Kick-off memo: research and teaching quadcopter

Our customer distributes laboratory equipment to universities and training centres. It wants a quadcopter with a companion computer that students can program, load with instruments, crash lightly and repair. It expects to take 100 a year.

**Flight**
- Payload: 1.36 kg, carried under the centre. The aircraft must still climb and steer with it at landing charge, 3.5 V a cell.
- Hover without payload: 15 minutes on a four-cell lithium-polymer pack, 14.8 V nominal, drawing about 240 W.
- Ready to fly without payload: at most 2.1 kg.

**Size**
- At most 850 mm across the swept diagonal and 350 mm high, to suit the labs' flight cages and shelves.

**Abuse**
- Any one landing point must take 47 N upward together with 25 N sideways from any direction, without lasting damage.
- Whatever touches the ground must come off with hand tools, and without touching the wiring.
- Dry weather, indoors and out, up to 40 °C.

**What it must accept**
- A Pixhawk 6X autopilot on its standard base, 103 x 52 mm, with its plugs in the top face.
- A Raspberry Pi 5, with holes on 58 x 49 mm, and an M.2 card of size 2230 or 2242.
- A camera that looks ahead, and a flow and range sensor that looks down.
- The labs' payload mounts, which grip two parallel 10 mm round bars at 60 mm centres.

**Money**
- Parts and labour: below €1,500 an aircraft, with autopilot and computer.
- All tooling together: below €8,000.

We are a small equipment maker. We have turning, milling and assembly in house. Nearby suppliers do sheet metal, welding, casting, plastic and rubber moulding, printing in plastics and metal, extrusions, circuit boards and finishing. Standard parts come from catalogues.

## Design

**What the payload and a bad landing ask**

I plan for 1.9 kg ready to fly. With 1.36 kg of payload that makes 3.26 kg, or 32 N, so each rotor hovers at 8 N.

The landing loads the structure harder. Two feet at 47 N carry 2.9 times the loaded weight. With the arm's axis 257 mm above the ground, a 25 N sideways push at the foot twists the arm by 25 x 0.257 = 6.4 N m. Pushed outward, it adds the same moment to the arm's bending.

**Propellers, motors and pack**

The 850 mm limit would admit 300 mm propellers on a 550 mm motor diagonal. They hover on less power, but torque at a given thrust grows with diameter: 0.18 x 300 / 239 = 0.23 N m. That calls for four larger motors, and the cost aim speaks against them. I take 239 mm propellers (9.4 x 5 inch) on a 500 mm diagonal, with common 2216 motors driving directly.

I estimate 12 N a rotor at 10,000 rpm and 0.18 N m. A winding of 1100 rpm/V gives 0.0087 N m/A, so that takes 21 A. Back-EMF is 10,000 / 1100 = 9.1 V, and about 4.9 V is lost in winding, commutation, controller and leads. The sum is 14 V, the landing limit. Loaded hover takes 0.12 N m, against 0.15 rated. The motor's own bearings and shaft retainer carry the thrust.

Propellers screw on against their rotation, so drag tightens them. The controllers therefore don't brake.

A 5,000 mAh pack holds 74 Wh, and 15 minutes at 240 W uses 60 of them. An 8,000 mAh pack would add about 260 g and break the 2.1 kg limit.

**Computer ahead, payload below**

Stacked on the autopilot, the computer would cover the plugs in its top face. I put it ahead of the body instead, where the camera sees past everything and the ports stay open. The expansion board lies directly under it, which keeps the ribbon to the M.2 slot at about 35 mm. The board's front corners are 136 mm from the nearest motor's axis and the blades reach 119.5 mm, which leaves 16 mm in plan. The battery sits 10 mm aft to balance the computer.

Two 10 mm tubes at 60 mm centres serve as payload rails and also carry the computer. They hang in rubber grommets under the body. A slotted tray, 154 x 148 x 2 mm, hangs below them with the payload on top and the battery strapped underneath. From tray to rails there is 42 mm clear.

**Arms that resist bending and twist**

Flat arms cut from sheet would be simplest. At the root collar's outer end, 96 mm from the centre, the landing gives 47 x 0.198 + 6.4 = 15.7 N m. A 30 x 3 mm aluminium strip would see 350 MPa there, above the alloy's 240, and weigh nearly twice as much as a tube. I choose 16 x 1 mm tube in 6061-T6.

A clamp alone might let the tube turn and tilt the motor. A cross pin would block the leads. So each clamp half has a 4 mm key that enters a slot in the tube's wall. The slots are the tube's weakest section: at most 142 MPa at the root, if the collar relieves nothing. Without any friction, each root key takes 6.4 / 0.015 = 430 N on 11.7 mm of straight flank, or 37 MPa, against about 45 for the nylon at room temperature. The keys leave 12.4 mm free, and the controller's supply plug measures 11 mm over its corners, so it passes.

**Two plates and a set of printed fittings**

The root clamps sit between two 1.5 mm aluminium plates, 28 mm apart. Carbon laminate would save some 30 g a plate at equal thickness. The mass limit doesn't need that, and laser-cut aluminium costs less.

The fittings come to nine nylon shapes. Moulding them all would leave less than €900 of the tooling budget for each mould. They are therefore sintered in PA12, which needs no supports and allows curved pods with ribs and sockets. Only the rubber foot gets a mould, and the foam pads a simple die.

Sintered nylon brings two problems:
- It creeps under a screw head. Pod, motor and bay-wall screws therefore bear on headed aluminium limiters. The pod's tail screws draw the clamp 0.2 mm together, then a 12 mm limiter lands on metal.
- Its lengths scatter. Of each pair of locating pegs, one enters a round hole and the other a slot that points at it. The bay wall's four pegs enter radial slots, which keep it centred.

**Legs that are meant to be changed**

Each leg is a 10 x 1 mm tube, splayed 9.5 degrees and bonded into a bracket under the pod. The worst push across it is 25 cos 9.5° + 47 sin 9.5° = 32 N. On a 227 mm lever that gives 7.3 N m and 127 MPa in the tube. The bracket comes off with six screws, while the nose screws keep the pod shut over its wiring.

**Current and leads**

Four motors at 21 A and the electronics draw up to 89 A. The battery enters through a 90 A plug under the body, which also isolates everything. The power board between the plates gives each arm its own fuse and socket. A pair of supply leads and a signal lead run inside each tube to the controller in the pod. A two-channel converter feeds the computer separately from the payload ports.

Plain 35 µm copper, one layer for each pole, would have about 1.5 mΩ a pole between the inlet and the arm sockets. At 89 A that makes 24 W, and with some 5 W from shunt and fuses the board would warm by over 200 K before the pack is empty. The power board therefore has four layers of 105 µm copper, two for each pole. That leaves 0.25 mΩ a pole and 4 W, or 9 W in all. If the board sheds 0.09 W/K to the air, it warms by about 65 K in 200 seconds. The copper adds some 13 g.

Only 9 mm is free behind the autopilot, too little for servo plugs on its output pins. A small board with a low socket takes the throttle signals there.

**Order of assembly and service**

Each pod is built upside down in its cap. The controller is plugged to the motor in the open, its leads are fed through the tube, and the bowl closes it. The bottom plate lies on a stand at its final height above the floor, so each arm rests on its own foot while it is plugged in. Top plate and bay wall follow, then sixteen bolts. Autopilot, rails, tray, computer and battery come next, and propellers last.

With bracket and bowl off, a controller can be unplugged and its leads drawn out. Changing a whole arm means lifting the top plate, the price of clamping all four between two plates.

**Check against the brief**

- Payload of 1.36 kg: to be tested. The estimated 48 N is 1.5 times the loaded weight, a thin reserve that needs a thrust stand. It also takes 14 V at 89 A for granted; how far a pack at 3.5 V a cell sags under that load must be worked out first.
- Hover of 15 minutes at 240 W: to be tested. It uses 81% of the pack.
- Mass: to be tested. The estimate is 1.9 kg, 0.2 kg below the limit.
- Swept diagonal 739 mm, of 850 allowed, and height 305 mm, of 350: met.
- Landing: to be tested. Tubes hold by the sums above, and so do the keys at room temperature. At 40 °C the nylon is weaker: its strength there must be set against the keys' 37 MPa, and the root keys lengthened if it falls short. The neck of the pod cap's deck has little margin when the drift runs across the arm, so its stress and the leg bracket's must be calculated too. The first article gets a drop test.
- Ground parts off with hand tools, wiring untouched: met, with six screws a leg.
- Use up to 40 °C: missed at steady full throttle. Full throttle held steadily empties the pack in about 200 seconds, and by the estimate above it brings the power board to some 105 °C, against about 130 for its laminate. Its small JST sockets are rated only to 85 °C, which the board passes after some 110 seconds. They must give way to sockets rated above 105 °C. Before release a heat run must then prove that the board, its sockets and the controllers in their pods withstand a total draw of 89 A at 40 °C until a full pack is empty. The root clamps are nylon under bolt load and will lose some grip, which is why the keys must hold the twist alone.
- Autopilot, computer, card, sensors and 10 mm bars at 60 mm: met, with 124 mm of bay for the autopilot's 103, standoffs on 58 x 49 mm, card posts for 30 and 42 mm, the camera facing ahead and the flow sensor down.
- Cost and tooling: not costed. Common motors, bought propellers, laser-cut aluminium and sintered nylon serve them. Quotes must still be added up against €1,500 and €8,000.

design.py (build123d, millimetres) builds the pieces and their assembly, and ends with product, the parts list, where each made piece names the folder of its shop programs. Its other words: bodies: what moves as one, the first standing still; joins: how the copies of a body hold; joints: a tree, each at 0 in the pose drawn; cables: drawn only; order: each copy with the way it comes from, and how far; show: about six seconds of the product at work; in_place: wound, tied or threaded where it sits; carries: the load of its use; yearly: how many are made in a year; spec: the ratings, loads, sizes and flows of such a product; drives: what moves each axis; tools: tool points with their payload; balances: it walks, flies, swims or balances. Part 1 of 2:

FILE: design.py
"""Research quadcopter: a 500 mm tube-arm frame with autopilot, companion computer and payload tray.

The nose (computer end) is -x, the arms lie on the diagonals, and the feet stand on z = 0.
"""
import math

from build123d import *


# Layout
MOTOR_R, ARM_Z = 250, 257
ARM_ANGLES = (135, 45, -45, -135)  # front right, rear right, rear left, front left; the first and third turn anticlockwise
M2, M2_5, M3 = 2, 2.5, 3
CLEAR_M2_5, CLEAR_M3 = 2.7, 3.4
NUT = {M2_5: (5, 2, 2.8), M3: (5.5, 2.4, 4)}  # ISO 10511: across flats, height of the hexagon, height in all
INSERT_L, INSERT_WALL = 4, 0.5
CLAMP_GAP = 0.4  # left between the halves of a tube clamp when they grip
LIMITER_D, LIMITER_BORE, LIMITER_HEAD_D, LIMITER_HEAD_T, LIMITER_L = 4.5, 3.2, 7, 1, 3  # headed compression limiters take the screws' preload past the nylon
CLAMP_LIMITER_L, CLAMP_DRAW = 12, 0.2  # a pod screw draws its ears this far together, then the limiter lands on the insert and takes the rest

# Centre plates
PLATE_W, PLATE_CUT, PLATE_R, PLATE_GAP = 144, 18, 2, 28
PLATE_T = 1.5
FLOOR_Z, ROOF_Z = ARM_Z - PLATE_GAP / 2, ARM_Z + PLATE_GAP / 2
BELLY_Z, DECK_Z = FLOOR_Z - PLATE_T, ROOF_Z + PLATE_T
DECK_HOLES, EDGE_HOLE, DECK_HOLE_D = ((50, 37), (13.5, 43)), (13.5, 68), 3
DECK_SLOT_X, DECK_SLOT = 58, (28, 7)
FLOOR_PORT_Y, FLOOR_PORT_D = 53, 15
FLOOR_WINDOW_X, FLOOR_WINDOW = 46, (20, 14)
FLOOR_SLOT_AT, FLOOR_SLOT = (64, 17), (15, 7)
FLOOR_TIE_AT, FLOOR_TIE, FLOOR_HOLE_AT = (26, 50), (13, 5), (16, 46)
INLET_WINDOW, INLET_WINDOW_R = (23, 12), 1

# Arm tube and root clamp; the clamp's x counts from its outer face
ARM_D, TUBE_WALL, ARM_FROM, ARM_L, END_PLAY = 16, 1, 68.5, 159, 0.5
ROOT_R, ROOT_L, ROOT_W, ROOT_EDGE = 89, 23, 27, 1.5
ROOT_BOLT_X, ROOT_BOLT_Y = (-19, -4), 10.5
ROOT_WAIST_L, ROOT_WAIST_Y, ROOT_LIP = 7, 7.5, 2.5
COLLAR_D, COLLAR_L = 20.5, 7
KEY_W, KEY_PRESS, KEY_TIP = 4, 0.04, 6.2  # a key on each clamp half enters a slot in the tube's wall, takes the arm's twist and leaves the bore free
ROOT_KEY, POD_KEY = (-10, 16), (-38, 24)  # the slots: x and length
PILOT_D, PILOT_H, ROOT_PILOT, BAY_PILOT_R = 3.2, 1.2, (-16, 5.5), 70  # pegs that set clamps and bay wall on the plates
PILOT_SLOT = (4, CLEAR_M3)  # of each pair of pegs one stands in a round hole, the other in a slot that points at it
BAY_PILOT_SLOT = (4.4, 3.6)  # radial slots in the top plate keep the bay wall centred, however its nylon shrinks
WIRE_WAY_D, LEAD_IN = 13, 0.5

# Motor pod; x counts from the motor axis, z from the arm axis
POD_TAIL, TUBE_END = -58, ARM_FROM + ARM_L + END_PLAY - MOTOR_R
HOOD_ROWS = ((-58, 10.4, 10.2), (-52, 11.4, 11.2), (-44, 12, 12.2), (-31, 12, 12.6), (-23, 11.6, 12), (-17, 10.6, 9.6))  # x, half width, height
KEEL_Z, RIM_Z, SEAT_Z, POD_WALL = -10.5, 4, 7, 2
BOWL_TAIL, SEAM_RAMP = -21, 4
RIM_RELIEF = 0.6  # inboard of the motor's axis the bowl's rim stays this far under the deck, so that the clamp's draw doesn't press it into the deck's neck
BOWL_ROWS = ((KEEL_Z, 18.5, 12.5), (-7, 22.5, 15.8), (-1.5, 25, 17.5), (RIM_Z, 24.5, 17.2))  # z, nose, half width
BOWL_PLAN = ((-8, 0.92), (4, 1))  # x, share of the half width
BOWL_NOSE = ((0.58, 0.9), (0.88, 0.54))  # shares of nose and half width
EAR_X, EAR_Y, EAR_D, EAR_FOOT = (-51.5, -25.5), 12, 8, -6
EAR_TOP = EAR_FOOT + CLAMP_LIMITER_L + CLAMP_DRAW
EAR_FLARE, EAR_ROOT_Y, EAR_FILLET = 35, 10, 0.8  # each ear flares into the sleeve by two webs, and its seat has a rounded root
GUSSET_FOOT_Y, GUSSET_TOP = 12, (5.5, 9)  # the cap's webs rise into the hood: y and z
NOSE_EAR, NOSE_FOOT, BOSS_D = (16, 13.5), -8.5, 7.6
HEAD_ROOM_D, RIB_D, CAP_RIB, BOWL_RIB, CRADLE_RIB = 6.2, 3.4, (11.2, 1.4), (11.4, -3.2), (11.2, -10)  # ribs from ear to ear: y and z
INTAKE_X, INTAKE = -16.5, (8, 3)
SIDE_VENT_AT, SIDE_VENT, SIDE_VENT_TURN = (-14, 10.4), (9, 2.6), 17
NOSE_VENT_AT, NOSE_VENT_D, LEAD_NOTCH = (17.8, 7.6), 3.4, (15.2, 9)  # the notch: from x, width
SHAFT_WAY_D, DECK_VENT_L = 8, 5
ESC, ESC_X, ESC_STOP = (26, 14, 5), -5.7, ((7.6, 9.6), (6, 13.5))
ESC_POSTS, ESC_POST_D, ESC_FENCE = ((-12.8, 5.3), (0, 6)), 3, (1.5, 2)  # the fence on each post: thickness, height
MR30, MR30_NOSE, MR30_PLUG_L = (11.2, 4.6), 4, 6  # three-pole motor plug

# Leg; the socket's rows are a depth along the leg, then inner x, outer x, width and corner facet across it
LEG_D, LEG_L, LEG_SPLAY, LEG_X, LEG_TOP = 10, 242, 9.5, 1, 12.5
CRADLE_W, CRADLE_Z, CRADLE_R, CRADLE_EAR_Z, PRINT_PLAY = 23, -14.5, 3.5, -12, 0.3
SOLE_Z, SOLE_NOSE, SOLE_HALF_W, SOLE_TAIL = -17, 17.5, 13, (-24, -36)
KEEL_SCREW, KEEL_SEAT_Z, KEEL_BOSS_Z = (5, 11.5), KEEL_Z - LIMITER_L, -4  # screwed from below, so that a leg comes off with the pod shut
KEEL_PILOTS = ((-43, 0), (-31, 0))
SOCKET_ROWS = ((13.5, -22, 7.5, 18, 2), (19.5, -15, 7.5, 16.5, 2.2), (27, -8.5, 7.5, 15.5, 2.6), (34, -7.5, 7.5, 15, 3.6))
BOND_LINE = 0.1  # epoxy round the leg
SLEEVE_D, SLEEVE_H, FOOT_GRIP = 13.5, 20, 0.3
FOOT_D, FOOT_EDGE, FOOT_RIM, FOOT_FLARE, FOOT_CUP = 20.5, 1, 3.5, 10, (12, 1.5)
DIMPLE_D, DIMPLE_Z, DIMPLE_DEEP = 4.5, 13, 0.5
TREADS, TREAD = 16, (3, 1.2, 0.8)
LEG_REACH = ARM_Z / math.cos(math.radians(LEG_SPLAY))  # along the leg, from the arm axis to the ground

# 2216 outrunner, bought wound and balanced; z counts from its seat
BELL_D, BELL_FROM, BELL_SEAM, MOTOR_H, BELL_ROUND = 28, 6.5, 29, 32, 2.2
BASE_FOOT_D, BASE_D, BASE_RIM, BASE_T, LEAD_Z = 26, 30, (1.2, 2.5), 6, 2.5
MOTOR_HOLES = (16, 19)  # M3 motor seat 16 x 19
VENT_R, VENT = 9.3, (7.4, 3.2)
STEM_D, STATOR_D, STATOR_Z, BELL_BORE, BELL_ROOF = 11, 22, (8.5, 24.5), 22.6, 27
SHAFT_D, SHAFT_PLAY, SHAFT_COLLAR = 4, 0.04, (7, 1.5)
SPOKES, SPOKE_W, WINDOW_R, WINDOW_CORNER = 6, 2.6, (6.5, 11.3), 1.5
STUD_D, STUD_PITCH, STUD_L, STUD_LEAD = 6, 1, 7.8, 0.7  # M6 propeller stud
EDGE = 0.3

# 9.4 x 5 inch propeller; rows: radius, leading edge x and z, trailing edge x and z, thickness
HUB_D, HUB_H, HUB_WAIST, HUB_DRAFT, HUB_THREAD_L = 17, 9, 6.5, 1, 8.3
FLUTE_D, FLUTE_ANGLE, FLUTE_DEEP = 3, 20, 0.7
HUB_POCKET_R, HUB_POCKET_D, HUB_POCKET_L = 5.6, 2.4, 5
BLADE_ROWS = ((5, -5, 6.9, 5, 5.3, 2.4), (12, -7.4, 7.3, 8, 4.2, 2.4), (20, -9.8, 7.8, 12.4, 1.8, 2.3), (30, -11, 8.1, 15.3, 0.1, 2.1),
              (42, -10.4, 8.1, 14.4, 0.4, 2), (56, -9.4, 8.1, 12.6, 1.2, 1.8), (72, -8.2, 8.1, 10.6, 2.8, 1.6), (90, -6.8, 8.1, 8.2, 4.7, 1.4),
              (105, -5.7, 8.1, 6.3, 5.8, 1.2), (114, -5, 8.1, 5.1, 6.3, 1.1), (117.5, -4.3, 8.1, 4.3, 6.6, 1), (119.5, -2.8, 7.9, 2.8, 7, 0.8))
BLADE_CAMBER = ((0.12, 0.7), (0.35, 1), (0.7, 0.65))  # share of the chord, share of the rise
BLADE_LAND, BLADE_ARCH = 0.5, 0.025  # the edges; the underside's rise as a share of the chord

# Bay wall
BAY_W, BAY_CUT, BAY_R, BAY_H, BAY_WALL = 128, 16, 4, 19, 2
BAY_FLANGE_T, BAY_OPEN_W, BAY_OPEN_CUT, BAY_OPEN_R, BAY_NOTCH = LIMITER_L, 121, 28, 20, (25, 6)

# Rails, with their hangers
RAIL_D, RAIL_L, RAIL_FROM, RAIL_Y, RAIL_Z = 10, 250, -107, 30, 229  # standard payload rails, 10 at 60
HANGER_X, HANGER_T, HANGER_W, HANGER_BORE, HANGER_SCREW_Y = 49, 7, 19, 13, 5.5
GROMMET_D, GROMMET_LIP, GROMMET_GRIP = 15, 1.5, 0.6
RING_D, SLIT = 16, 1.2

# Tray
TRAY, TRAY_T, TRAY_R, TRAY_Z = (154, 148), 2, 10, 180
TRAY_TOP = TRAY_Z + TRAY_T
TRAY_SLOT_AT, TRAY_SLOT_W, TRAY_SLOT_SHORT = (20, 30, 40, 50, 60), 5, 6.5
TRAY_EYE_D, TRAY_PORT_D, TRAY_BRIDGE, TRAY_HOLE = 10, 7, 14, (70, 35)
YOKE_X, YOKE_T, STRUT_W, STRUT_LEAN, STRUT_SLIT_L, STRUT_PINCH_AT = 71.5, 7, 10, 25, 22, 10
YOKE_STEPS, YOKE_SCREW_Y = ((11, 36, 2.5), (9, 35, 5), (7, 34, 9)), 10  # along, across, height above the tray

# Computer carrier; x counts from the rails' front ends, z from their axes
CARRIER_L, CARRIER_WALL, CARRIER_TOP, CARRIER_BAR = 30, 3, 8, 6
JAW_Y, JAW_Z, JAW_FROM, JAW_PINCH = 46, (-6, 4), 3, (15, 41)
POST_X, POST_D = (4, 21), 8
HOOK_X, HOOK_W, HOOK_Z, HOOK_EYE = (28, 31), 11, -18, (4, 2)
CAMERA, CAMERA_Z, CAMERA_HOLES, CAMERA_BOSS = (25, 24, 1), -6.5, (21, 12.5), (4.5, 3)  # Camera Module 3
CAMERA_LENS, CAMERA_WALL_Z, TAPPING_D, TAPPING_PILOT = (10.8, 4, 7, 7), -15, 2.2, 1.7
POD_X, POD_Y, POD_Z, CHEEK_T = (-25, 9), (-46, -33), (-29, -11), 2.5  # flow sensor housing
FLOW_X, FLOW_Z, FLOW_DEEP = (-23, -3), (-27, -15), 11
SHROUD_X, SHROUD_D, SHROUD_BORE, SHROUD_L, RANGER_X, RANGER_D = -15, 12, 9, 5, -5.8, 3.5
PIVOT, PIVOT_SINK, PIVOT_BOSS, PIVOT_SLOT = (2, -18), 1.5, 6, (14, 5, 0.6)
DOWEL, DOWEL_D, FLOW_LEAD, FLOW_LEAD_D = (4, -25), 4, (-8, -19), 7

# Raspberry Pi 5, in its own frame: u along the board, v across, from its corner
PI, PI_X, PI_R, PI_HOLES, PI_HOLE_EDGE = (85, 56, 1.6), -109, 3, (58, 49), 3.5
PI_PARTS = (  # u, v, length, width, height
    (11.2, 2.7, 9, 7.4, 3.3), (25.8, 2.8, 6.6, 7.6, 3), (39.2, 2.8, 6.6, 7.6, 3), (48.5, 8.5, 3, 15.5, 4), (54.7, 8.5, 3, 15.5, 4),
    (33, 23, 17, 17, 1.2), (33, 23, 12, 16, 2.3), (33, 39, 14.5, 10, 1), (58.5, 35, 12, 12, 1.2), (12.5, 42, 10.5, 13, 1.7), (2.5, 30, 3, 12.5, 4),
    (11, 14, 6, 6, 1), (61.5, 23, 6, 6, 1), (61.5, 10, 5, 5, 8.5), (66.7, 52, 3, 6, 4.3), (19, 5, 4, 3, 4.3), (32.5, 4, 5, 3, 4.3), (1.7, 18.4, 3, 4.5, 3.3))
PI_PORTS = ((10.2, 21.3, 16, 13.5, 1), (29.1, 17.5, 14.5, 15.6, 2), (47, 17.5, 14.5, 15.6, 2))  # v, length, width, height, mouths
PI_OVERHANG, PI_HEADER, PIN_PITCH, PIN_W = 3, (32.5, 52.5, 51, 5, 2.5, 8.5), 2.54, 0.64
STANDOFF_D, STANDOFF_L = 5, 8

# Autopilot (Pixhawk 6X on its standard base) and receiver
PAD, PAD_R = (20, 15, 2), 2
FC, FC_X, FC_PADS = (103, 52, 11), 1.5, (40, 15)
FC_TAIL, FC_CORE, FC_CORE_X, FC_SADDLE = (17.5, 15), (39, 32, 21.5), 3, (45, 50, 16)
FC_SCREWS, FC_CORE_SCREWS, FC_GROOVES, FC_GROOVE = (28.5, 22), (16, 12.5), (9, 7), (3, 1.2, 0.8)
FC_PIN_BAY, FC_PIN_Z, FC_PINS, FC_PIN_L = (6.5, 43, 8.6), 9.2, (16, 3), 6  # the outputs' rail in the tail, at 2.54: ground on top, signal below
GH = {ways: (4.2, 1.25 * (ways + 1), 5.7) for ways in (3, 4, 5, 6, 7, 8, 10)}  # JST GH 1.25 plugs: thickness, width, length
ZH3, CLIK_MATE = (3.4, 4.5, 5), (5, 14, 8.5)  # JST ZH 1.5 and Molex CLIK-Mate 2.0 plugs
LATCH, PLUG_PROUD, PLUG_GRIP = (0.8, 4), 2.5, 0.04
FC_PORTS = {  # in the top face: x, y, plug
    "POWER 1": (-46, -14, CLIK_MATE), "TELEM 1": (-46, 0, GH[6]), "POWER 2": (-46, 14, CLIK_MATE),
    "UART 4": (-39.5, -13, GH[7]), "TELEM 3": (-39.5, 0, GH[6]), "TELEM 2": (-39.5, 13, GH[6]),
    "GPS 2": (-33, -14, GH[6]), "GPS 1": (-33, 0, GH[10]), "AD and I/O": (-33, 14, GH[8]),
    "CAN 1": (-26.5, -13.5, GH[4]), "CAN 2": (-26.5, -4.5, GH[4]), "I2C": (-26.5, 4.5, GH[4]), "ETH": (-26.5, 13.5, GH[4]),
    "DSM": (29, -15, ZH3), "RC IN": (29, -4, GH[5]), "SBUS OUT": (29, 7, GH[3])}
TELEM_PORTS = ("TELEM 1", "TELEM 2")
RECEIVER, RECEIVER_Y, ANTENNA = (16, 22, 3), 42, (4, 4, 5)

# Throttle board, on the last four outputs of the autopilot's rail, where the bay wall leaves 9 and a servo plug has no room; its places count from its socket
THROTTLE, THROTTLE_AT, THROTTLE_R, THROTTLE_LEAD = (21, 14, 1), (-4.5, 1), 1, (-9.8, 1.5)  # its top edge stands over the case, as a grip
THROTTLE_WAYS, THROTTLE_SOCKET_H, THROTTLE_HOLE_D = (4, 3), 5.7, 1

# Expansion board, the platform under the computer; its places count from its middle
BOARD_T = 1.6
HAT, HAT_X, HAT_Z, HAT_R = (65, 93), -106.5, 240, 3
HAT_TOP = HAT_Z + BOARD_T
SSD_AT, SSD_CARDS, SSD_SEAT = (-3.5, 15), (30, 42), 1.75  # M.2 key M for 2230 and 2242: the socket's datum, and the card's edge behind it
SSD_PEGS, SSD_POST, SSD_POST_PILOT, SSD_POST_HOLE_D = ((-10, 1.1), (10, 1.6)), (4.35, 2.5), (2.8, 1.4), 3
HAT_STRIP_X, HAT_HARNESS_Y, HAT_TELEM_Y, HAT_FEED_Y, HAT_PCIE_X = 29, 22, (5, -8), -29, -0.5  # upright sockets behind the computer

# Power board, on the bottom plate
PDB_W, PDB_CUT, PDB_TONGUE, PDB_R, SPACER_D, SPACER_L = 58, 8, 61, 2, 6, 3
PDB_Z = FLOOR_Z + SPACER_L
PDB_TOP = PDB_Z + BOARD_T
PDB_SCREW_X, INLET_SCREW_X, PDB_HOLE_D, SPACER_PILOT = 13, 15.5, 4.4, (4.2, 1.4)
XT30, XT30_PIN_R, XT30_PITCH, XT30_HOLE_D, XT30_BODY, XT30_NOSE, XT30_PLUG_L = (10.2, 5.2), 27.5, 5, 1.9, 8.2, 6, 12
XT90, XT90_PITCH, XT90_HOLE_D, XT90_BODY, XT90_NOSE, XT90_PLUG_L, SHROUD_WALL = (21, 10.2), 10.9, 3.8, 17, 10, 14, 0.8
ARM_POLES = {"GND": XT30_PITCH / 2, "VBAT": -XT30_PITCH / 2}  # y in the arm's frame; an XT plug's minus is on its bevelled side
INLET_POLES = {"GND": -XT90_PITCH / 2, "PACK": XT90_PITCH / 2}  # x
PDB_TAP, PDB_FC_POWER, PDB_THROTTLES, PDB_ARM_SIGNAL = (-25, 0), (0, -24), (25, 0), (21.6, 4)  # upright sockets, the last in each arm's frame
CONVERTER, CONVERTER_PARTS, CONVERTER_X, CONVERTER_HOLES = (22, 32, BOARD_T), (20, 19, 6), -50, (13, 26)
CONVERTER_Z = FLOOR_Z + STANDOFF_L

# Battery, set aft to balance the computer
BATTERY, BATTERY_R, BATTERY_X, BATTERY_PAD_X = (110, 62, 27), 3, 10, 40
STRAP_W, STRAP_T, STRAP_X, STRAP_DRAW = 12, 1, 15, 0.4
PAD_SQUEEZE = 0.5  # of the pads on top of the battery and under the speed controllers
BATTERY_Z = TRAY_Z - PAD[2] + PAD_SQUEEZE
ESC_Z = KEEL_Z + POD_WALL + PAD[2] - PAD_SQUEEZE

UP = (Align.CENTER, Align.CENTER, Align.MIN)
CUT = Mode.SUBTRACT
FAR = 100


def quad(x, y):
    return [(x, y), (-x, y), (-x, -y), (x, -y)]


def pair(x, y):
    return [(x, y), (x, -y)]


def turned(x, y, angle):
    a = math.radians(angle)
    return x * math.cos(a) - y * math.sin(a), x * math.sin(a) + y * math.cos(a)


def block(xs, ys, zs, mode=Mode.ADD):
    """A box between two x, two y and two z."""
    with Locations((sum(xs) / 2, sum(ys) / 2, sum(zs) / 2)):
        Box(abs(xs[1] - xs[0]), abs(ys[1] - ys[0]), abs(zs[1] - zs[0]), mode=mode)


def rods(d, z0, z1, at=((0, 0),), mode=Mode.ADD, on=Plane.XY):
    """Bosses or holes from z0 to z1 along a plane's normal."""
    with Locations(*[on.location * Pos(x, y, min(z0, z1)) for x, y in at]):
        Cylinder(d / 2, abs(z1 - z0), align=UP, mode=mode)


def lead_in(d, z, way, at=((0, 0),), on=Plane.XY):
    """Chamfers the mouth of a bore at z; way points out of it."""
    with Locations(*[on.location * Pos(x, y, z) * Rot(0 if way > 0 else 180, 0, 0) for x, y in at]):
        Cone(d / 2 - LEAD_IN, d / 2 + LEAD_IN, 2 * LEAD_IN, align=(Align.CENTER, Align.CENTER, Align.MAX), mode=CUT)


def pilots(z, way, at):
    """Chamfered pegs on a face at z; way points out of it."""
    with Locations(*[Pos(x, y, z) * Rot(0 if way > 0 else 180, 0, 0) for x, y in at]):
        Cylinder(PILOT_D / 2, PILOT_H - LEAD_IN, align=UP)
        with Locations((0, 0, PILOT_H - LEAD_IN)):
            Cone(PILOT_D / 2, PILOT_D / 2 - LEAD_IN, LEAD_IN, align=UP)


def profile(points, on=Plane.XZ):
    with BuildSketch(on) as sketch:
        with BuildLine():
            Polyline(*points, close=True)
        make_face()
    return sketch.sketch


def octagon(width, cut, radius, z=0):
    with BuildSketch(Plane.XY.offset(z)) as sketch:
        Rectangle(width, width)
        chamfer(sketch.vertices(), cut)
        fillet(sketch.vertices(), radius)
    return sketch.sketch


def hexagons(flats, at=((0, 0),), on=Plane.XY):
    with BuildSketch(on) as sketch:
        with Locations(*at):
            RegularPolygon(flats / 2, 6, major_radius=False)
    return sketch.sketch


def insert_holes(d, z, at, on=Plane.XY):
    """Seats for heat-set inserts, down from z, with room for the screw's tip."""
    rods(d + 2 * INSERT_WALL, z - INSERT_L, z, at, CUT, on)
    rods(d + 0.2, z - INSERT_L - 1, z, at, CUT, on)


def arm_key(x, length):
    """The key in the trough of a clamp's upper half."""
    with BuildPart() as key:
        with BuildSketch(Plane.XY.offset(KEY_TIP)):
            with Locations((x, 0)):
                SlotOverall(length - PRINT_PLAY, KEY_W + KEY_PRESS)
        extrude(amount=ARM_D / 2 + LEAD_IN - KEY_TIP)
        chamfer(key.edges().group_by(Axis.Z)[0], LEAD_IN)
    return key.part


def spot_faces(d, z, way, at):
    """Flat seats of diameter d at z, with a fillet round them; way points out of them."""
    with BuildPart(mode=Mode.PRIVATE) as cutter:
        Cylinder(d / 2 + EAR_FILLET, ARM_D, align=UP)
        fillet(cutter.edges().sort_by(Axis.Z)[0], EAR_FILLET)
    with Locations(*[Pos(x, y, z) * Rot(0 if way > 0 else 180, 0, 0) for x, y in at]):
        add(cutter.part, mode=CUT)


INNER_BOLTS, OUTER_BOLTS = ([turned(ROOT_R + x, s * ROOT_BOLT_Y, a) for a in ARM_ANGLES for s in (1, -1)] for x in ROOT_BOLT_X)
HANGERS = quad(HANGER_X, RAIL_Y)
HANGER_SCREWS = [(x, y + s * HANGER_SCREW_Y) for x, y in HANGERS for s in (1, -1)]
ROOT_PILOTS = [turned(ROOT_R + ROOT_PILOT[0], -ROOT_PILOT[1], a) for a in ARM_ANGLES]
ROOT_PILOT_SLOTS = [Rot(0, 0, a) * Pos(ROOT_R + ROOT_PILOT[0], ROOT_PILOT[1]) for a in ARM_ANGLES]
BAY_PILOTS = [turned(BAY_PILOT_R, 0, a) for a in ARM_ANGLES]
PDB_SCREWS = [(s * x, y) for x, y in ((PDB_SCREW_X, 0), (INLET_SCREW_X, FLOOR_PORT_Y)) for s in (1, -1)]
CONVERTER_CORNERS = quad(CONVERTER_HOLES[0] / 2, CONVERTER_HOLES[1] / 2)
CONVERTER_SCREWS = [(CONVERTER_X + x, y) for x, y in CONVERTER_CORNERS]
EARS = [ear for x in EAR_X for ear in pair(x, EAR_Y)]
NOSE_EARS, KEEL_SCREWS = pair(*NOSE_EAR), pair(*KEEL_SCREW)
MOTOR_SCREWS = [turned(MOTOR_HOLES[k % 2] / 2, 0, 45 + 90 * k) for k in range(4)]
POSTS = [(x, s * RAIL_Y) for x in POST_X for s in (1, -1)]
JAW_SCREWS = pair(*JAW_PINCH)
CAMERA_SCREWS = [(s * CAMERA_HOLES[0] / 2, CAMERA_Z + z) for z in (0, CAMERA_HOLES[1]) for s in (1, -1)]
PI_CORNERS = [(PI_HOLE_EDGE + u, PI_HOLE_EDGE + v) for u in (0, PI_HOLES[0]) for v in (0, PI_HOLES[1])]
PI_SCREWS = [(PI_X - PI[1] / 2 + v, PI[0] / 2 - u) for u, v in PI_CORNERS]
HAT_SCREWS, HAT_STANDOFFS = [(RAIL_FROM + x - HAT_X, y) for x, y in POSTS], [(x - HAT_X, y) for x, y in PI_SCREWS]
SSD_POSTS = [(SSD_AT[0], SSD_AT[1] + SSD_SEAT - length) for length in SSD_CARDS]
LEG = Plane(Pos(LEG_X, 0, 0) * Rot(0, -LEG_SPLAY, 0))  # z runs up the leg
STRUTS = [Plane(Rot(0, 0, a) * Pos(0, RAIL_Y, 0) * Rot(-STRUT_LEAN, 0, 0)) for a in (0, 180)]  # z runs up the strut, y outward
STRUT_PINCHES = [Plane(s.location * Pos(0, STRUT_W / 2, -STRUT_PINCH_AT) * Rot(-90, 0, 0)) for s in STRUTS]
ACROSS, UNDER = Plane.XZ, Plane(Rot(180, 0, 0))  # their normals are -y and -z


# Laser-cut plates

def make_top_plate():
    with BuildPart() as part:
        with BuildSketch():
            add(octagon(PLATE_W, PLATE_CUT, PLATE_R))
            with Locations(*INNER_BOLTS, *OUTER_BOLTS, *ROOT_PILOTS):
                Circle(CLEAR_M3 / 2, mode=CUT)
            with Locations(*ROOT_PILOT_SLOTS):
                SlotOverall(*PILOT_SLOT, rotation=90, mode=CUT)
            with PolarLocations(BAY_PILOT_R, len(ARM_ANGLES), start_angle=ARM_ANGLES[0]):
                SlotOverall(*BAY_PILOT_SLOT, mode=CUT)
            with Locations(*[p for hole in (*DECK_HOLES, EDGE_HOLE) for p in quad(*hole)]):
                Circle(DECK_HOLE_D / 2, mode=CUT)
            with PolarLocations(DECK_SLOT_X, 2):
                SlotOverall(*DECK_SLOT, rotation=90, mode=CUT)
        extrude(amount=PLATE_T)
    return part.part


def make_bottom_plate():
    with BuildPart() as part:
        with BuildSketch():
            add(octagon(PLATE_W, PLATE_CUT, PLATE_R))
            with Locations(*INNER_BOLTS, *OUTER_BOLTS, *ROOT_PILOTS, *PDB_SCREWS):
                Circle(CLEAR_M3 / 2, mode=CUT)
            with Locations(*ROOT_PILOT_SLOTS):
                SlotOverall(*PILOT_SLOT, rotation=90, mode=CUT)
            with Locations(*HANGER_SCREWS, *CONVERTER_SCREWS):
                Circle(CLEAR_M2_5 / 2, mode=CUT)
            with Locations(*quad(*FLOOR_HOLE_AT), *quad(*EDGE_HOLE)):
                Circle(DECK_HOLE_D / 2, mode=CUT)
            with Locations((0, -FLOOR_PORT_Y)):
                Circle(FLOOR_PORT_D / 2, mode=CUT)
            with Locations((0, FLOOR_PORT_Y)):
                RectangleRounded(*INLET_WINDOW, INLET_WINDOW_R, mode=CUT)
            with PolarLocations(FLOOR_WINDOW_X, 2):
                SlotOverall(*FLOOR_WINDOW, mode=CUT)
            for at, size in ((FLOOR_SLOT_AT, FLOOR_SLOT), (FLOOR_TIE_AT, FLOOR_TIE)):
                with Locations(*quad(*at)):
                    SlotOverall(*size, rotation=90, mode=CUT)
        extrude(amount=PLATE_T)
    return part.part


def make_tray():
    edge = TRAY_SLOT_AT[-1]
    with BuildPart() as part:
        with BuildSketch():
            RectangleRounded(*TRAY, TRAY_R)
            for at in TRAY_SLOT_AT[:-1]:
                with PolarLocations(at, 4):
                    SlotOverall(2 * (at - TRAY_SLOT_SHORT), TRAY_SLOT_W, rotation=90, mode=CUT)
            with PolarLocations(edge, 2, start_angle=90):
                SlotOverall(2 * (edge - TRAY_SLOT_SHORT), TRAY_SLOT_W, rotation=90, mode=CUT)
            half = edge - TRAY_SLOT_SHORT - TRAY_BRIDGE / 2
            with Locations(*quad(edge, (TRAY_BRIDGE + half) / 2)):
                SlotOverall(half, TRAY_SLOT_W, rotation=90, mode=CUT)
            with PolarLocations(edge, 2):
                Circle(TRAY_PORT_D / 2, mode=CUT)
            Circle(TRAY_EYE_D / 2, mode=CUT)
            with Locations(*quad(YOKE_X, YOKE_SCREW_Y), *quad(*TRAY_HOLE)):
                Circle(CLEAR_M3 / 2, mode=CUT)
        extrude(amount=TRAY_T)
    return part.part


# Tubes, along z

ARM_SLOTS = [(r + x - ARM_FROM, length) for r, (x, length) in ((ROOT_R, ROOT_KEY), (MOTOR_R, POD_KEY))]


def tube(d, length):
    with BuildPart() as part:
        with BuildSketch():
            Circle(d / 2)
            Circle(d / 2 - TUBE_WALL, mode=CUT)
        extrude(amount=length)
    return part.part


def make_arm_tube():
    with BuildPart() as part:
        add(tube(ARM_D, ARM_L))
        with BuildSketch(Plane.YZ):
            for z, length in ARM_SLOTS:
                with Locations((0, z)):
                    SlotOverall(length, KEY_W, rotation=90)
        extrude(amount=ARM_D, both=True, mode=CUT)
    return part.part


def make_leg_tube():
    return tube(LEG_D, LEG_L)


def make_rail():
    return tube(RAIL_D, RAIL_L)


# Printed fittings

def make_root_clamp():
    """Half of the block that holds an arm between the plates; the other half is the same piece turned over."""
    with BuildPart() as part:
        with BuildSketch(Plane.XY.offset(CLAMP_GAP / 2)):
            with Locations((-ROOT_L / 2, 0)):
                RectangleRounded(ROOT_L, ROOT_W, ROOT_EDGE)
        extrude(amount=(PLATE_GAP - CLAMP_GAP) / 2)
        with BuildSketch(Plane.XY.offset(ROOT_LIP)):
            with Locations(*[(-ROOT_L / 2, s * (ROOT_WAIST_Y + ROOT_WAIST_L / 2)) for s in (1, -1)]):
                RectangleRounded(ROOT_WAIST_L, ROOT_WAIST_L, 1)
        extrude(amount=PLATE_GAP, mode=CUT)
        rods(COLLAR_D, -ROOT_L, COLLAR_L, on=Plane.YZ)
        block((0, COLLAR_L - 1), (-COLLAR_D / 2 - 1, COLLAR_D / 2 + 1), (0, ROOT_LIP))
        block((-FAR, FAR), (-FAR, FAR), (-FAR, CLAMP_GAP / 2), CUT)
        rods(ARM_D, ARM_FROM - END_PLAY - ROOT_R, COLLAR_L, mode=CUT, on=Plane.YZ)
        rods(WIRE_WAY_D, -ROOT_L, 0, mode=CUT, on=Plane.YZ)
        lead_in(ARM_D, COLLAR_L, 1, on=Plane.YZ)
        lead_in(WIRE_WAY_D, -ROOT_L, -1, on=Plane.YZ)
        add(arm_key(*ROOT_KEY))
        pilots(PLATE_GAP / 2, 1, pair(*ROOT_PILOT))
        rods(CLEAR_M3, 0, PLATE_GAP, [(x, s * ROOT_BOLT_Y) for x in ROOT_BOLT_X for s in (1, -1)], CUT)
    return part.part


def pod_barrel(rows):
    """The pod's sleeve round the arm, through elliptical sections."""
    with BuildPart() as part:
        for x, half_width, height in rows:
            with BuildSketch(Plane.YZ.offset(x)):
                Ellipse(half_width, height)
        loft()
    return part.part


def pod_plan(z, nose, half_width, tail=BOWL_TAIL):
    """The egg-shaped plan of the pod under the motor."""
    side = [(tail, half_width * 2 / 3), *[(x, share * half_width) for x, share in BOWL_PLAN], *[(u * nose, v * half_width) for u, v in BOWL_NOSE]]
    with BuildSketch(Plane.XY.offset(z)) as sketch:
        with BuildLine():
            Spline(*side, (nose, 0), *[(x, -y) for x, y in reversed(side)])
            Line((tail, -side[0][1]), side[0])
        make_face()
    return sketch.sketch


def belly(grow=0):
    return pod_barrel([(x - grow * (x == POD_TAIL), half_width + grow, min(height, -KEEL_Z - 0.3) + grow) for x, half_width, height in HOOD_ROWS])


def side_ribs(y, z):
    return [(y, z), (-y, z)]


def clamp_ears(z0, z1, rise=0):
    """The four ears of a pod half, each with its two webs, which may rise toward the sleeve."""
    tip_x, tip_y = turned(EAR_D / 2, 0, EAR_FLARE)
    root_y, inner_y = EAR_ROOT_Y - EAR_Y, GUSSET_TOP[0] - EAR_Y
    root_x = tip_x + (tip_y - root_y) * math.tan(math.radians(EAR_FLARE))
    with BuildPart() as ear:
        with BuildSketch(Plane.XY.offset(z0)):
            with BuildLine():
                Polyline((-tip_x, tip_y), (-root_x, root_y), (-root_x, inner_y), (root_x, inner_y), (root_x, root_y), (tip_x, tip_y))
                ThreePointArc((tip_x, tip_y), (0, EAR_D / 2), (-tip_x, tip_y))
            make_face()
        extrude(amount=z1 + rise - z0)
        if rise:
            extrude(profile([(inner_y, z1 + rise), (GUSSET_FOOT_Y - EAR_Y, z1), (EAR_D, z1), (EAR_D, z1 + rise)], Plane.YZ), amount=FAR, both=True, mode=CUT)
    return [Pos(x, y) * Rot(0, 0, 0 if y > 0 else 180) * ear.part for x, y in EARS]


def make_pod_cap():
    """Upper half of the arm clamp, with the motor's deck; the speed controller lies between the fences of its posts."""
    esc_top, fence = ESC_Z + ESC[2], (ESC[1] + PRINT_PLAY) / 2
    with BuildPart() as part:
        add(pod_barrel(HOOD_ROWS))
        add(clamp_ears(0, EAR_TOP, GUSSET_TOP[1] - EAR_TOP))
        rods(RIB_D, *EAR_X, side_ribs(*CAP_RIB), on=Plane.YZ)
        seam = [(-FAR, CLAMP_GAP / 2), (TUBE_END, CLAMP_GAP / 2), (TUBE_END + SEAM_RAMP - CLAMP_GAP / 2, RIM_Z), (FAR, RIM_Z)]
        extrude(profile([*seam, (FAR, -FAR), (-FAR, -FAR)]), amount=FAR, both=True, mode=CUT)
        _, nose, half_width = BOWL_ROWS[-1]
        extrude(pod_plan(RIM_Z, nose - 1, half_width - 1), amount=SEAT_Z - RIM_Z, dir=(0, 0, 1))
        rods(BOSS_D, RIM_Z, SEAT_Z, NOSE_EARS)
        spot_faces(LIMITER_HEAD_D, EAR_TOP, 1, EARS)
        rods(ARM_D, POD_TAIL - 1, TUBE_END, mode=CUT, on=Plane.YZ)
        rods(WIRE_WAY_D, TUBE_END, INTAKE_X, mode=CUT, on=Plane.YZ)
        lead_in(ARM_D, POD_TAIL, -1, on=Plane.YZ)
        add(arm_key(*POD_KEY))
        with BuildSketch(Plane.XY.offset(RIM_Z - 1)):
            with Locations((INTAKE_X, 0)):
                SlotOverall(*INTAKE, rotation=90)
            for x, y in pair(*SIDE_VENT_AT):
                with Locations((x, y)):
                    SlotOverall(*SIDE_VENT, rotation=math.copysign(SIDE_VENT_TURN, y))
            with PolarLocations(VENT_R, 4):
                SlotOverall(DECK_VENT_L, VENT[1], rotation=90)
            with Locations(*pair(*NOSE_VENT_AT)):
                Circle(NOSE_VENT_D / 2)
            with Locations((LEAD_NOTCH[0], 0)):
                RectangleRounded(2 * LEAD_NOTCH[1], LEAD_NOTCH[1], 1, align=(Align.MIN, Align.CENTER))
            Circle(SHAFT_WAY_D / 2)
        extrude(amount=SEAT_Z - RIM_Z + 1, mode=CUT)
        for x, y in [post for at in ESC_POSTS for post in pair(*at)]:
            xs, inner, outer = (x - ESC_POST_D / 2, x + ESC_POST_D / 2), math.copysign(fence, y), math.copysign(fence + ESC_FENCE[0], y)
            rods(ESC_POST_D, esc_top, RIM_Z, [(x, y)])
            block(xs, (y, outer), (esc_top, esc_top + ESC_FENCE[0]))
            block(xs, (inner, outer), (esc_top - ESC_FENCE[1], esc_top))
        rods(LIMITER_D, 0, SEAT_Z, EARS + NOSE_EARS + MOTOR_SCREWS, CUT)
    return part.part


def make_pod_bowl():
    """Lower half of the arm clamp, with the speed controller's room."""
    with BuildPart() as room:
        loft([pod_plan(max(z, KEEL_Z + POD_WALL) + (z == RIM_Z), nose - POD_WALL, half_width - POD_WALL, BOWL_TAIL + POD_WALL)
              for z, nose, half_width in (BOWL_ROWS[0], *BOWL_ROWS[2:])])
        rods(BOSS_D + 1, KEEL_Z, FAR, NOSE_EARS, CUT)
    with BuildPart() as part:
        loft([pod_plan(*row) for row in BOWL_ROWS])
        add(belly())
        seam = [(-FAR, -CLAMP_GAP / 2), (TUBE_END + 0.2, -CLAMP_GAP / 2), (TUBE_END + SEAM_RAMP + 0.5 - RIM_RELIEF, RIM_Z - RIM_RELIEF),
                (-RIM_RELIEF, RIM_Z - RIM_RELIEF), (0, RIM_Z), (FAR, RIM_Z)]
        extrude(profile([*seam, (FAR, FAR), (-FAR, FAR)]), amount=FAR, both=True, mode=CUT)
        add(clamp_ears(EAR_FOOT, -CLAMP_GAP / 2))
        rods(BOSS_D, NOSE_FOOT, RIM_Z, NOSE_EARS)
        rods(RIB_D, *EAR_X, side_ribs(*BOWL_RIB), on=Plane.YZ)
        spot_faces(EAR_D - 2 * LEAD_IN, EAR_FOOT, -1, EARS)
        add(room.part, mode=CUT)
        rods(BOSS_D, KEEL_Z, KEEL_BOSS_Z, KEEL_SCREWS)
        for s in (1, -1):
            block(ESC_STOP[0], [s * y for y in ESC_STOP[1]], (KEEL_Z + POD_WALL, KEEL_BOSS_Z))
        rods(ARM_D, POD_TAIL - 1, TUBE_END, mode=CUT, on=Plane.YZ)
        rods(WIRE_WAY_D, TUBE_END, INTAKE_X, mode=CUT, on=Plane.YZ)
        lead_in(ARM_D, POD_TAIL, -1, on=Plane.YZ)
        add(arm_key(*POD_KEY), rotation=(180, 0, 0))
        rods(PILOT_D, KEEL_Z, -ARM_D / 2, KEEL_PILOTS)
        pilots(KEEL_Z, -1, KEEL_PILOTS)
        rods(LIMITER_D + PRINT_PLAY, EAR_FOOT, 0, EARS, CUT)
        lead_in(LIMITER_D + PRINT_PLAY, -CLAMP_GAP / 2, 1, EARS)
        insert_holes(M3, RIM_Z, NOSE_EARS)
        insert_holes(M3, -KEEL_Z, KEEL_SCREWS, UNDER)
    return part.part


def make_leg_bracket():
    """Cradle under the pod, set on the bowl's two pilots, with the splayed socket for the leg."""
    with BuildPart() as part:
        with BuildSketch(Plane.YZ.offset(POD_TAIL)):
            with Locations((0, CRADLE_Z)):
                RectangleRounded(CRADLE_W, -2 * CRADLE_Z, CRADLE_R, align=(Align.CENTER, Align.MIN))
        extrude(amount=BOWL_TAIL - PRINT_PLAY - POD_TAIL)
        block((-FAR, FAR), (-FAR, FAR), (EAR_FOOT - PRINT_PLAY, FAR), CUT)
        rods(RIB_D, *EAR_X, side_ribs(*CRADLE_RIB), on=Plane.YZ)
        add(belly(PRINT_PLAY), mode=CUT)
        loft([pod_plan(SOLE_Z, SOLE_NOSE - 2, SOLE_HALF_W - 1.5, SOLE_TAIL[0]), pod_plan(KEEL_Z, SOLE_NOSE + 1.5, SOLE_HALF_W + 1, SOLE_TAIL[1])])
        for depth, inner, outer, width, facet in SOCKET_ROWS:
            with BuildSketch(LEG.offset(-depth)) as section:
                with Locations(((inner + outer) / 2, 0)):
                    Rectangle(outer - inner, width)
                chamfer(section.vertices(), facet)
        loft(ruled=True)
        rods(EAR_D, CRADLE_EAR_Z, EAR_FOOT - LEAD_IN, EARS)
        with Locations(*[(x, y, EAR_FOOT - LEAD_IN) for x, y in EARS]):
            Cone(EAR_D / 2, EAR_D / 2 - LEAD_IN, LEAD_IN, align=UP)
        insert_holes(M3, EAR_FOOT, EARS)
        rods(M3 + 0.2, CRADLE_Z, EAR_FOOT, EARS, CUT)
        with BuildSketch():
            with Locations(KEEL_PILOTS[0]):
                SlotOverall(*PILOT_SLOT)
            with Locations(KEEL_PILOTS[1]):
                Circle(CLEAR_M3 / 2)
        extrude(amount=-FAR, mode=CUT)
        rods(BOSS_D, KEEL_SEAT_Z, KEEL_Z, KEEL_SCREWS)
        rods(LIMITER_HEAD_D + PRINT_PLAY, -FAR, KEEL_SEAT_Z, KEEL_SCREWS, CUT)
        rods(LIMITER_D, KEEL_SEAT_Z, KEEL_Z, KEEL_SCREWS, CUT)
        rods(LEG_D + 2 * BOND_LINE, -FAR, -LEG_TOP, mode=CUT, on=LEG)
        lead_in(LEG_D + 2 * BOND_LINE, -SOCKET_ROWS[-1][0], -1, on=LEG)
    return part.part


def make_bay_wall():
    with BuildPart() as part:
        extrude(octagon(BAY_W, BAY_CUT, BAY_R), amount=BAY_H)
        inner_cut = BAY_CUT - BAY_WALL * (2 - math.sqrt(2))
        extrude(octagon(BAY_W - 2 * BAY_WALL, inner_cut, BAY_R - BAY_WALL, BAY_FLANGE_T), amount=BAY_H, mode=CUT)
        extrude(octagon(BAY_OPEN_W, BAY_OPEN_CUT, BAY_OPEN_R), amount=BAY_FLANGE_T, mode=CUT)
        block((-FAR, FAR), (-BAY_NOTCH[0] / 2, BAY_NOTCH[0] / 2), (0, BAY_NOTCH[1]), CUT)
        rods(LIMITER_D, 0, BAY_FLANGE_T, INNER_BOLTS, CUT)
        pilots(0, -1, BAY_PILOTS)
    return part.part


def make_rail_hanger():
    with BuildPart() as part:
        with BuildSketch(Plane.YZ):
            Circle(HANGER_W / 2)
            Rectangle(HANGER_W, BELLY_Z - RAIL_Z, align=(Align.CENTER, Align.MIN))
            Circle(HANGER_BORE / 2, mode=CUT)
        extrude(amount=HANGER_T / 2, both=True)
        for way in (1, -1):
            lead_in(HANGER_BORE, way * HANGER_T / 2, way, on=Plane.YZ)
        insert_holes(M2_5, BELLY_Z - RAIL_Z, [(0, HANGER_SCREW_Y), (0, -HANGER_SCREW_Y)])
    return part.part

def make_tray_hanger():
    """A V that is pinched on both rails and stands on the tray with a stepped foot."""
    foot_z = TRAY_TOP - RAIL_Z
    strut_l = (-foot_z - YOKE_STEPS[1][2]) / math.cos(math.radians(STRUT_LEAN))
    rails = [(RAIL_Y, 0), (-RAIL_Y, 0)]
    with BuildPart() as part:
        for along, across, height in YOKE_STEPS:
            block((-along / 2, along / 2), (-across / 2, across / 2), (foot_z, foot_z + height))
        rods(RING_D, -YOKE_T / 2, YOKE_T / 2, rails, on=Plane.YZ)
        with Locations(*[s.location * Pos(0, 0, -strut_l) for s in STRUTS]):
            Box(YOKE_T, STRUT_W, strut_l, align=UP)
        rods(RAIL_D, -YOKE_T, YOKE_T, rails, CUT, Plane.YZ)
        for way in (1, -1):
            lead_in(RAIL_D, way * YOKE_T / 2, way, rails, Plane.YZ)
        with Locations(*[s.location * Pos(0, 0, -STRUT_SLIT_L) for s in STRUTS]):
            Box(YOKE_T, SLIT, STRUT_SLIT_L, align=UP, mode=CUT)
        for pinch in STRUT_PINCHES:
            rods(CLEAR_M2_5, -STRUT_W, 0, mode=CUT, on=pinch)
        insert_holes(M3, -foot_z, pair(0, YOKE_SCREW_Y), UNDER)
    return part.part


def make_carrier():
    """Clamps on the rails' front ends; carries the expansion board, the camera and the flow sensor."""
    rails = [(RAIL_Y, 0), (-RAIL_Y, 0)]
    inner = RAIL_Y - RAIL_D / 2 + 2
    with BuildPart() as part:
        rods(RING_D, 0, CARRIER_L, rails, on=Plane.YZ)
        for s in (1, -1):
            block((JAW_FROM, CARRIER_L), (s * RAIL_Y, s * JAW_Y), JAW_Z)
        block((-CARRIER_WALL, 0), (-inner, inner), (-RAIL_D / 2, CARRIER_TOP))
        block((-CARRIER_WALL, 0), (-CAMERA[0] / 2 - 2, CAMERA[0] / 2 + 2), (CAMERA_WALL_Z, 0))
        for xs in ((0, CARRIER_WALL), (CARRIER_L - CARRIER_BAR, CARRIER_L)):
            block(xs, (-RAIL_Y, RAIL_Y), (CARRIER_TOP - CARRIER_WALL, CARRIER_TOP))
        rods(POST_D, JAW_Z[1], HAT_Z - RAIL_Z, POSTS)
        block(HOOK_X, (-JAW_Y, HOOK_W - JAW_Y), (HOOK_Z, JAW_Z[0] + 1))
        block(HOOK_X, [HOOK_W / 2 - JAW_Y + s * HOOK_EYE[0] / 2 for s in (1, -1)], (HOOK_Z + 3, HOOK_Z + 3 + HOOK_EYE[1]), CUT)
        cheek = (POD_Y[1], POD_Y[1] + CHEEK_T)
        block(POD_X, cheek, POD_Z)
        block((0, POD_X[1]), (POD_Y[1], POD_Y[1] + PIVOT_BOSS), (PIVOT[1], JAW_Z[0]))
        rods(POST_D, -POD_Y[1] - PIVOT_BOSS, -POD_Y[1], [PIVOT], on=ACROSS)
        rods(DOWEL_D, -POD_Y[1], -POD_Y[1] + 2, [DOWEL], on=ACROSS)
        rods(FLOW_LEAD_D, -cheek[1], -cheek[0], [FLOW_LEAD], CUT, ACROSS)
        insert_holes(M3, -POD_Y[1], [PIVOT], ACROSS)
        rods(RAIL_D, 0, CARRIER_L, rails, CUT, Plane.YZ)
        lead_in(RAIL_D, CARRIER_L, 1, rails, Plane.YZ)
        for s in (1, -1):
            block((0, CARRIER_L), (s * RAIL_Y, s * JAW_Y), (-SLIT / 2, SLIT / 2), CUT)
        rods(CLEAR_M2_5, *JAW_Z, JAW_SCREWS, CUT)
        insert_holes(M3, HAT_Z - RAIL_Z, POSTS)
        rods(CAMERA_BOSS[0], -CARRIER_WALL - CAMERA_BOSS[1], -CARRIER_WALL, CAMERA_SCREWS, on=Plane.YZ)
        rods(TAPPING_PILOT, -CARRIER_WALL - CAMERA_BOSS[1], CARRIER_WALL, CAMERA_SCREWS, CUT, Plane.YZ)
    return part.part


FLOW_Y = POD_Y[1] - FLOW_DEEP / 2 - 1


def make_sensor_housing():
    """In the carrier's frame; the carrier's cheek closes its pocket."""
    with BuildPart() as part:
        block(POD_X, POD_Y, POD_Z)
        fillet(part.edges().filter_by(Axis.Y), 1.5)
        chamfer(part.edges().group_by(Axis.Y)[0], LEAD_IN)
        rods(SHROUD_D, POD_Z[0] - SHROUD_L, POD_Z[0], [(SHROUD_X, FLOW_Y)])
        block(FLOW_X, (POD_Y[1] - FLOW_DEEP, POD_Y[1]), FLOW_Z, CUT)
        rods(SHROUD_BORE, POD_Z[0] - SHROUD_L, FLOW_Z[0], [(SHROUD_X, FLOW_Y)], CUT)
        rods(RANGER_D, POD_Z[0], FLOW_Z[0], [(RANGER_X, FLOW_Y)], CUT)
        rods(CLEAR_M3, -POD_Y[1], -POD_Y[0], [PIVOT], CUT, ACROSS)
        rods(HEAD_ROOM_D, -POD_Y[0] - PIVOT_SINK, -POD_Y[0], [PIVOT], CUT, ACROSS)
        with BuildSketch(ACROSS.offset(-POD_Y[0])):
            with Locations((PIVOT[0] - (PIVOT_SLOT[0] - PIVOT_SLOT[1]) / 2, PIVOT[1])):
                SlotOverall(*PIVOT_SLOT[:2])
        extrude(amount=-PIVOT_SLOT[2], mode=CUT)
        rods(DOWEL_D + PRINT_PLAY, -POD_Y[1], -POD_Y[1] + 2.5, [DOWEL], CUT, ACROSS)
    return part.part


# Moulded and die-cut pieces

SOLE = Plane(Rot(0, LEG_SPLAY, 0))  # the ground, in the foot's frame, whose z runs up the leg


def make_foot():
    with BuildPart() as part:
        flare = [(0, FOOT_CUP[1]), (FOOT_CUP[0] / 2 - FOOT_CUP[1], FOOT_CUP[1]), (FOOT_CUP[0] / 2, 0), (FOOT_D / 2 - FOOT_EDGE, 0),
                 (FOOT_D / 2, FOOT_EDGE), (FOOT_D / 2 - EDGE, FOOT_RIM), (LEG_D / 2 - EDGE, FOOT_FLARE), (0, FOOT_FLARE)]
        revolve(profile(flare, Plane(SOLE.location * Rot(90, 0, 0))), Axis((0, 0, 0), SOLE.z_dir))
        with BuildSketch(SOLE):
            with PolarLocations((FOOT_D - TREAD[0]) / 2, TREADS):
                Rectangle(*TREAD[:2])
        extrude(amount=TREAD[2], mode=CUT)
        rods(SLEEVE_D, FOOT_RIM, SLEEVE_H)
        rods(LEG_D - FOOT_GRIP, LEG_REACH - LEG_TOP - LEG_L, SLEEVE_H, mode=CUT)
        lead_in(LEG_D - FOOT_GRIP, SLEEVE_H, 1)
        for s in (1, -1):
            rods(DIMPLE_D, s * (SLEEVE_D / 2 - DIMPLE_DEEP), s * SLEEVE_D, [(0, DIMPLE_Z)], CUT, ACROSS)
    return part.part


def make_foam_pad():
    with BuildPart() as part:
        with BuildSketch():
            RectangleRounded(*PAD[:2], PAD_R)
        extrude(amount=PAD[2])
    return part.part


# Spacers and boards

def ring(outside, bore, height, z=0):
    with BuildPart() as part:
        rods(outside, z, z + height)
        rods(bore, z, z + height, mode=CUT)
    return part.part


def make_standoff():
    return ring(STANDOFF_D, M2_5, STANDOFF_L)


def make_power_board():
    """An octagon, with a tongue that carries the battery's socket."""
    with BuildPart() as part:
        with BuildSketch() as sketch:
            Rectangle(PDB_W, PDB_W)
            chamfer(sketch.vertices(), PDB_CUT)
            Rectangle(PDB_W - 2 * PDB_CUT, PDB_TONGUE, align=(Align.CENTER, Align.MIN))
            fillet(sketch.vertices(), PDB_R)
            with Locations(*PDB_SCREWS):
                Circle(PDB_HOLE_D / 2, mode=CUT)
            with Locations(*[turned(XT30_PIN_R, y, a) for a in ARM_ANGLES for y in ARM_POLES.values()]):
                Circle(XT30_HOLE_D / 2, mode=CUT)
            with Locations(*[(x, FLOOR_PORT_Y) for x in INLET_POLES.values()]):
                Circle(XT90_HOLE_D / 2, mode=CUT)
        extrude(amount=BOARD_T)
    return part.part


def make_expansion_board():
    with BuildPart() as part:
        with BuildSketch():
            RectangleRounded(*HAT, HAT_R)
            for places, d in ((HAT_STANDOFFS, CLEAR_M2_5), (HAT_SCREWS, M3 + 0.2), (SSD_POSTS, SSD_POST_HOLE_D)):
                with Locations(*places):
                    Circle(d / 2, mode=CUT)
            for x, d in SSD_PEGS:
                with Locations((SSD_AT[0] + x, SSD_AT[1])):
                    Circle(d / 2, mode=CUT)
        extrude(amount=BOARD_T)
    return part.part


def make_throttle_board():
    with BuildPart() as part:
        with BuildSketch():
            with Locations(THROTTLE_AT):
                RectangleRounded(*THROTTLE[:2], THROTTLE_R)
            with GridLocations(PIN_PITCH, PIN_PITCH, *THROTTLE_WAYS):
                Circle(THROTTLE_HOLE_D / 2, mode=CUT)
        extrude(amount=THROTTLE[2])
    return part.part


# Bought units

def make_motor_base():
    """The motor's fixed part, with its stator."""
    with BuildPart() as part:
        bore = (SHAFT_D + SHAFT_PLAY) / 2
        revolve(profile([(bore, 0), (BASE_FOOT_D / 2, 0), *[(BASE_D / 2, z) for z in BASE_RIM], (BELL_D / 2, BASE_T), (STEM_D / 2, BASE_T), (STEM_D / 2, STATOR_Z[0]),
                         *[(STATOR_D / 2, z) for z in STATOR_Z], (bore, STATOR_Z[1])]), Axis.Z)
        rods(M3, 0, BASE_T, MOTOR_SCREWS, CUT)
        with BuildSketch():
            with PolarLocations(VENT_R, 4):
                SlotOverall(*VENT, rotation=90)
        extrude(amount=BASE_T, mode=CUT)
    return part.part


def make_motor_bell():
    """The motor's turning part; the stud is right-handed on the anticlockwise rotors and left-handed on the others."""
    with BuildPart() as part:
        rods(BELL_D, BELL_FROM, MOTOR_H)
        fillet(part.edges().sort_by(Axis.Z)[-1], BELL_ROUND)
        revolve(profile([(BELL_D / 2 - EDGE, BELL_SEAM), (BELL_D / 2, BELL_SEAM - EDGE), (BELL_D / 2, BELL_SEAM + EDGE)]), Axis.Z, mode=CUT)
        rods(BELL_BORE, BELL_FROM, BELL_ROOF, mode=CUT)
        with BuildSketch(Plane.XY.offset(BELL_ROOF)) as windows:
            Circle(WINDOW_R[1])
            Circle(WINDOW_R[0], mode=CUT)
            with PolarLocations(BELL_D / 2, SPOKES):
                Rectangle(BELL_D, SPOKE_W, mode=CUT)
            fillet(windows.vertices(), WINDOW_CORNER)
        extrude(amount=MOTOR_H - BELL_ROOF, mode=CUT)
        rods(STUD_D, MOTOR_H, MOTOR_H + STUD_L)
        chamfer(part.edges().sort_by(Axis.Z)[-1], STUD_LEAD)
        rods(SHAFT_D, -SHAFT_COLLAR[1], BELL_ROOF)
        for zs in ((-SHAFT_COLLAR[1], -SHAFT_PLAY), (STATOR_Z[1] + SHAFT_PLAY, BELL_ROOF)):
            rods(SHAFT_COLLAR[0], *zs)
    return part.part


def aerofoil(row, hand):
    """One section of the blade on +y: a hollow underside, a cambered back and a small land at each edge."""
    r, x0, z0, x1, z1, thickness = row
    along = lambda share, rise: (hand * (x0 + share * (x1 - x0)), r, z0 + share * (z1 - z0) + rise)
    land, arch = BLADE_LAND / 2, BLADE_ARCH * (x1 - x0)
    with BuildLine() as line:
        for edge, rise in ((land, arch + thickness - BLADE_LAND), (-land, arch)):
            Spline(along(0, edge), *[along(u, edge + v * rise) for u, v in BLADE_CAMBER], along(1, edge))
        for u in (0, 1):
            Line(along(u, land), along(u, -land))
    return Face(line.wire())


def propeller(hand):
    """hand: 1 turns anticlockwise seen from above, -1 clockwise. The hub screws on the M6 stud against the way it turns, so drag tightens it."""
    lean = math.tan(math.radians(HUB_DRAFT))
    with BuildPart() as blade:
        loft([aerofoil(row, hand) for row in BLADE_ROWS])
    with BuildPart() as part:
        top = HUB_D / 2 - lean * (HUB_H - HUB_WAIST)
        revolve(profile([(0, 0), (HUB_D / 2 - lean * HUB_WAIST, 0), (HUB_D / 2, HUB_WAIST), (top, HUB_H - EDGE), (top - EDGE, HUB_H), (0, HUB_H)]), Axis.Z)
        flute_r = HUB_D / 2 + FLUTE_D / 2 - FLUTE_DEEP
        rods(FLUTE_D, 0, HUB_H, quad(*turned(flute_r, 0, FLUTE_ANGLE)), CUT)
        with PolarLocations(0, 2):
            add(blade.part)
        rods(STUD_D, 0, HUB_THREAD_L, mode=CUT)
        with PolarLocations(HUB_POCKET_R, 6):
            Cone(HUB_POCKET_D / 2, HUB_POCKET_D / 2 - lean * HUB_POCKET_L, HUB_POCKET_L, align=UP, mode=CUT)
    return part.part


def make_propeller_ccw():
    return propeller(1)


def make_propeller_cw():
    return propeller(-1)


def make_computer():
    length, width, t = PI
    with BuildPart() as part:
        with BuildSketch():
            RectangleRounded(length, width, PI_R, align=(Align.MIN, Align.MIN))
            with Locations(*PI_CORNERS):
                Circle(CLEAR_M2_5 / 2, mode=CUT)
        extrude(amount=t)
        for u, v, *size in PI_PARTS:
            with Locations((u, v, t)):
                Box(*size, align=UP)
        face = length + PI_OVERHANG
        for v, deep, wide, high, mouths in PI_PORTS:
            block((face - deep, face), (v - wide / 2, v + wide / 2), (t, t + high))
            for k in range(mouths):
                low = t + 1.2 + k * high / mouths
                block((face - 9, face), (v - wide / 2 + 1.2, v + wide / 2 - 1.2), (low, low + high / mouths - 2.4), CUT)
                if mouths > 1:
                    block((face - 9, face - 0.5), (v - 5.5, v + 5.5), (low + 2.8, low + 4.4))
        u, v, long, wide, high, pins = PI_HEADER
        with Locations((u, v, t)):
            Box(long, wide, high, align=UP)
            with GridLocations(PIN_PITCH, PIN_PITCH, 20, 2):
                Box(PIN_W, PIN_W, pins, align=UP)
    return part.part


def make_header_plug():
    _, _, long, wide, high, pins = PI_HEADER
    with BuildPart() as part:
        Box(long, wide, pins, align=UP)
        with GridLocations(PIN_PITCH, PIN_PITCH, 20, 2):
            Box(PIN_W - PLUG_GRIP, PIN_W, pins - high + 0.5, align=UP, mode=CUT)
    return part.part


def latched(size, shrink=0):
    """A plug for the autopilot's top face, at z = 0; the latch keys it."""
    thick, width, length = size
    zs = (PLUG_PROUD - length, PLUG_PROUD)
    with BuildPart() as part:
        block((-thick / 2, thick / 2), ((shrink - width) / 2, (width - shrink) / 2), zs)
        block((-thick / 2 - LATCH[0], 0), (-LATCH[1] / 2, LATCH[1] / 2), zs)
    return part.part


def make_telemetry_plug():
    return latched(GH[6])


def make_receiver_plug():
    return latched(GH[5])


def make_sensor_plug():
    return latched(GH[7])


def make_throttle_socket():
    """Under the throttle board."""
    with BuildPart() as part:
        Box(*[ways * PIN_PITCH for ways in THROTTLE_WAYS], THROTTLE_SOCKET_H, align=(Align.CENTER, Align.CENTER, Align.MAX))
        with Locations((0, 0, -THROTTLE_SOCKET_H)):
            with GridLocations(PIN_PITCH, PIN_PITCH, *THROTTLE_WAYS):
                Box(PIN_W - PLUG_GRIP, PIN_W, THROTTLE_SOCKET_H - EDGE, align=UP, mode=CUT)
    return part.part


def make_power_plug():
    return latched(CLIK_MATE)
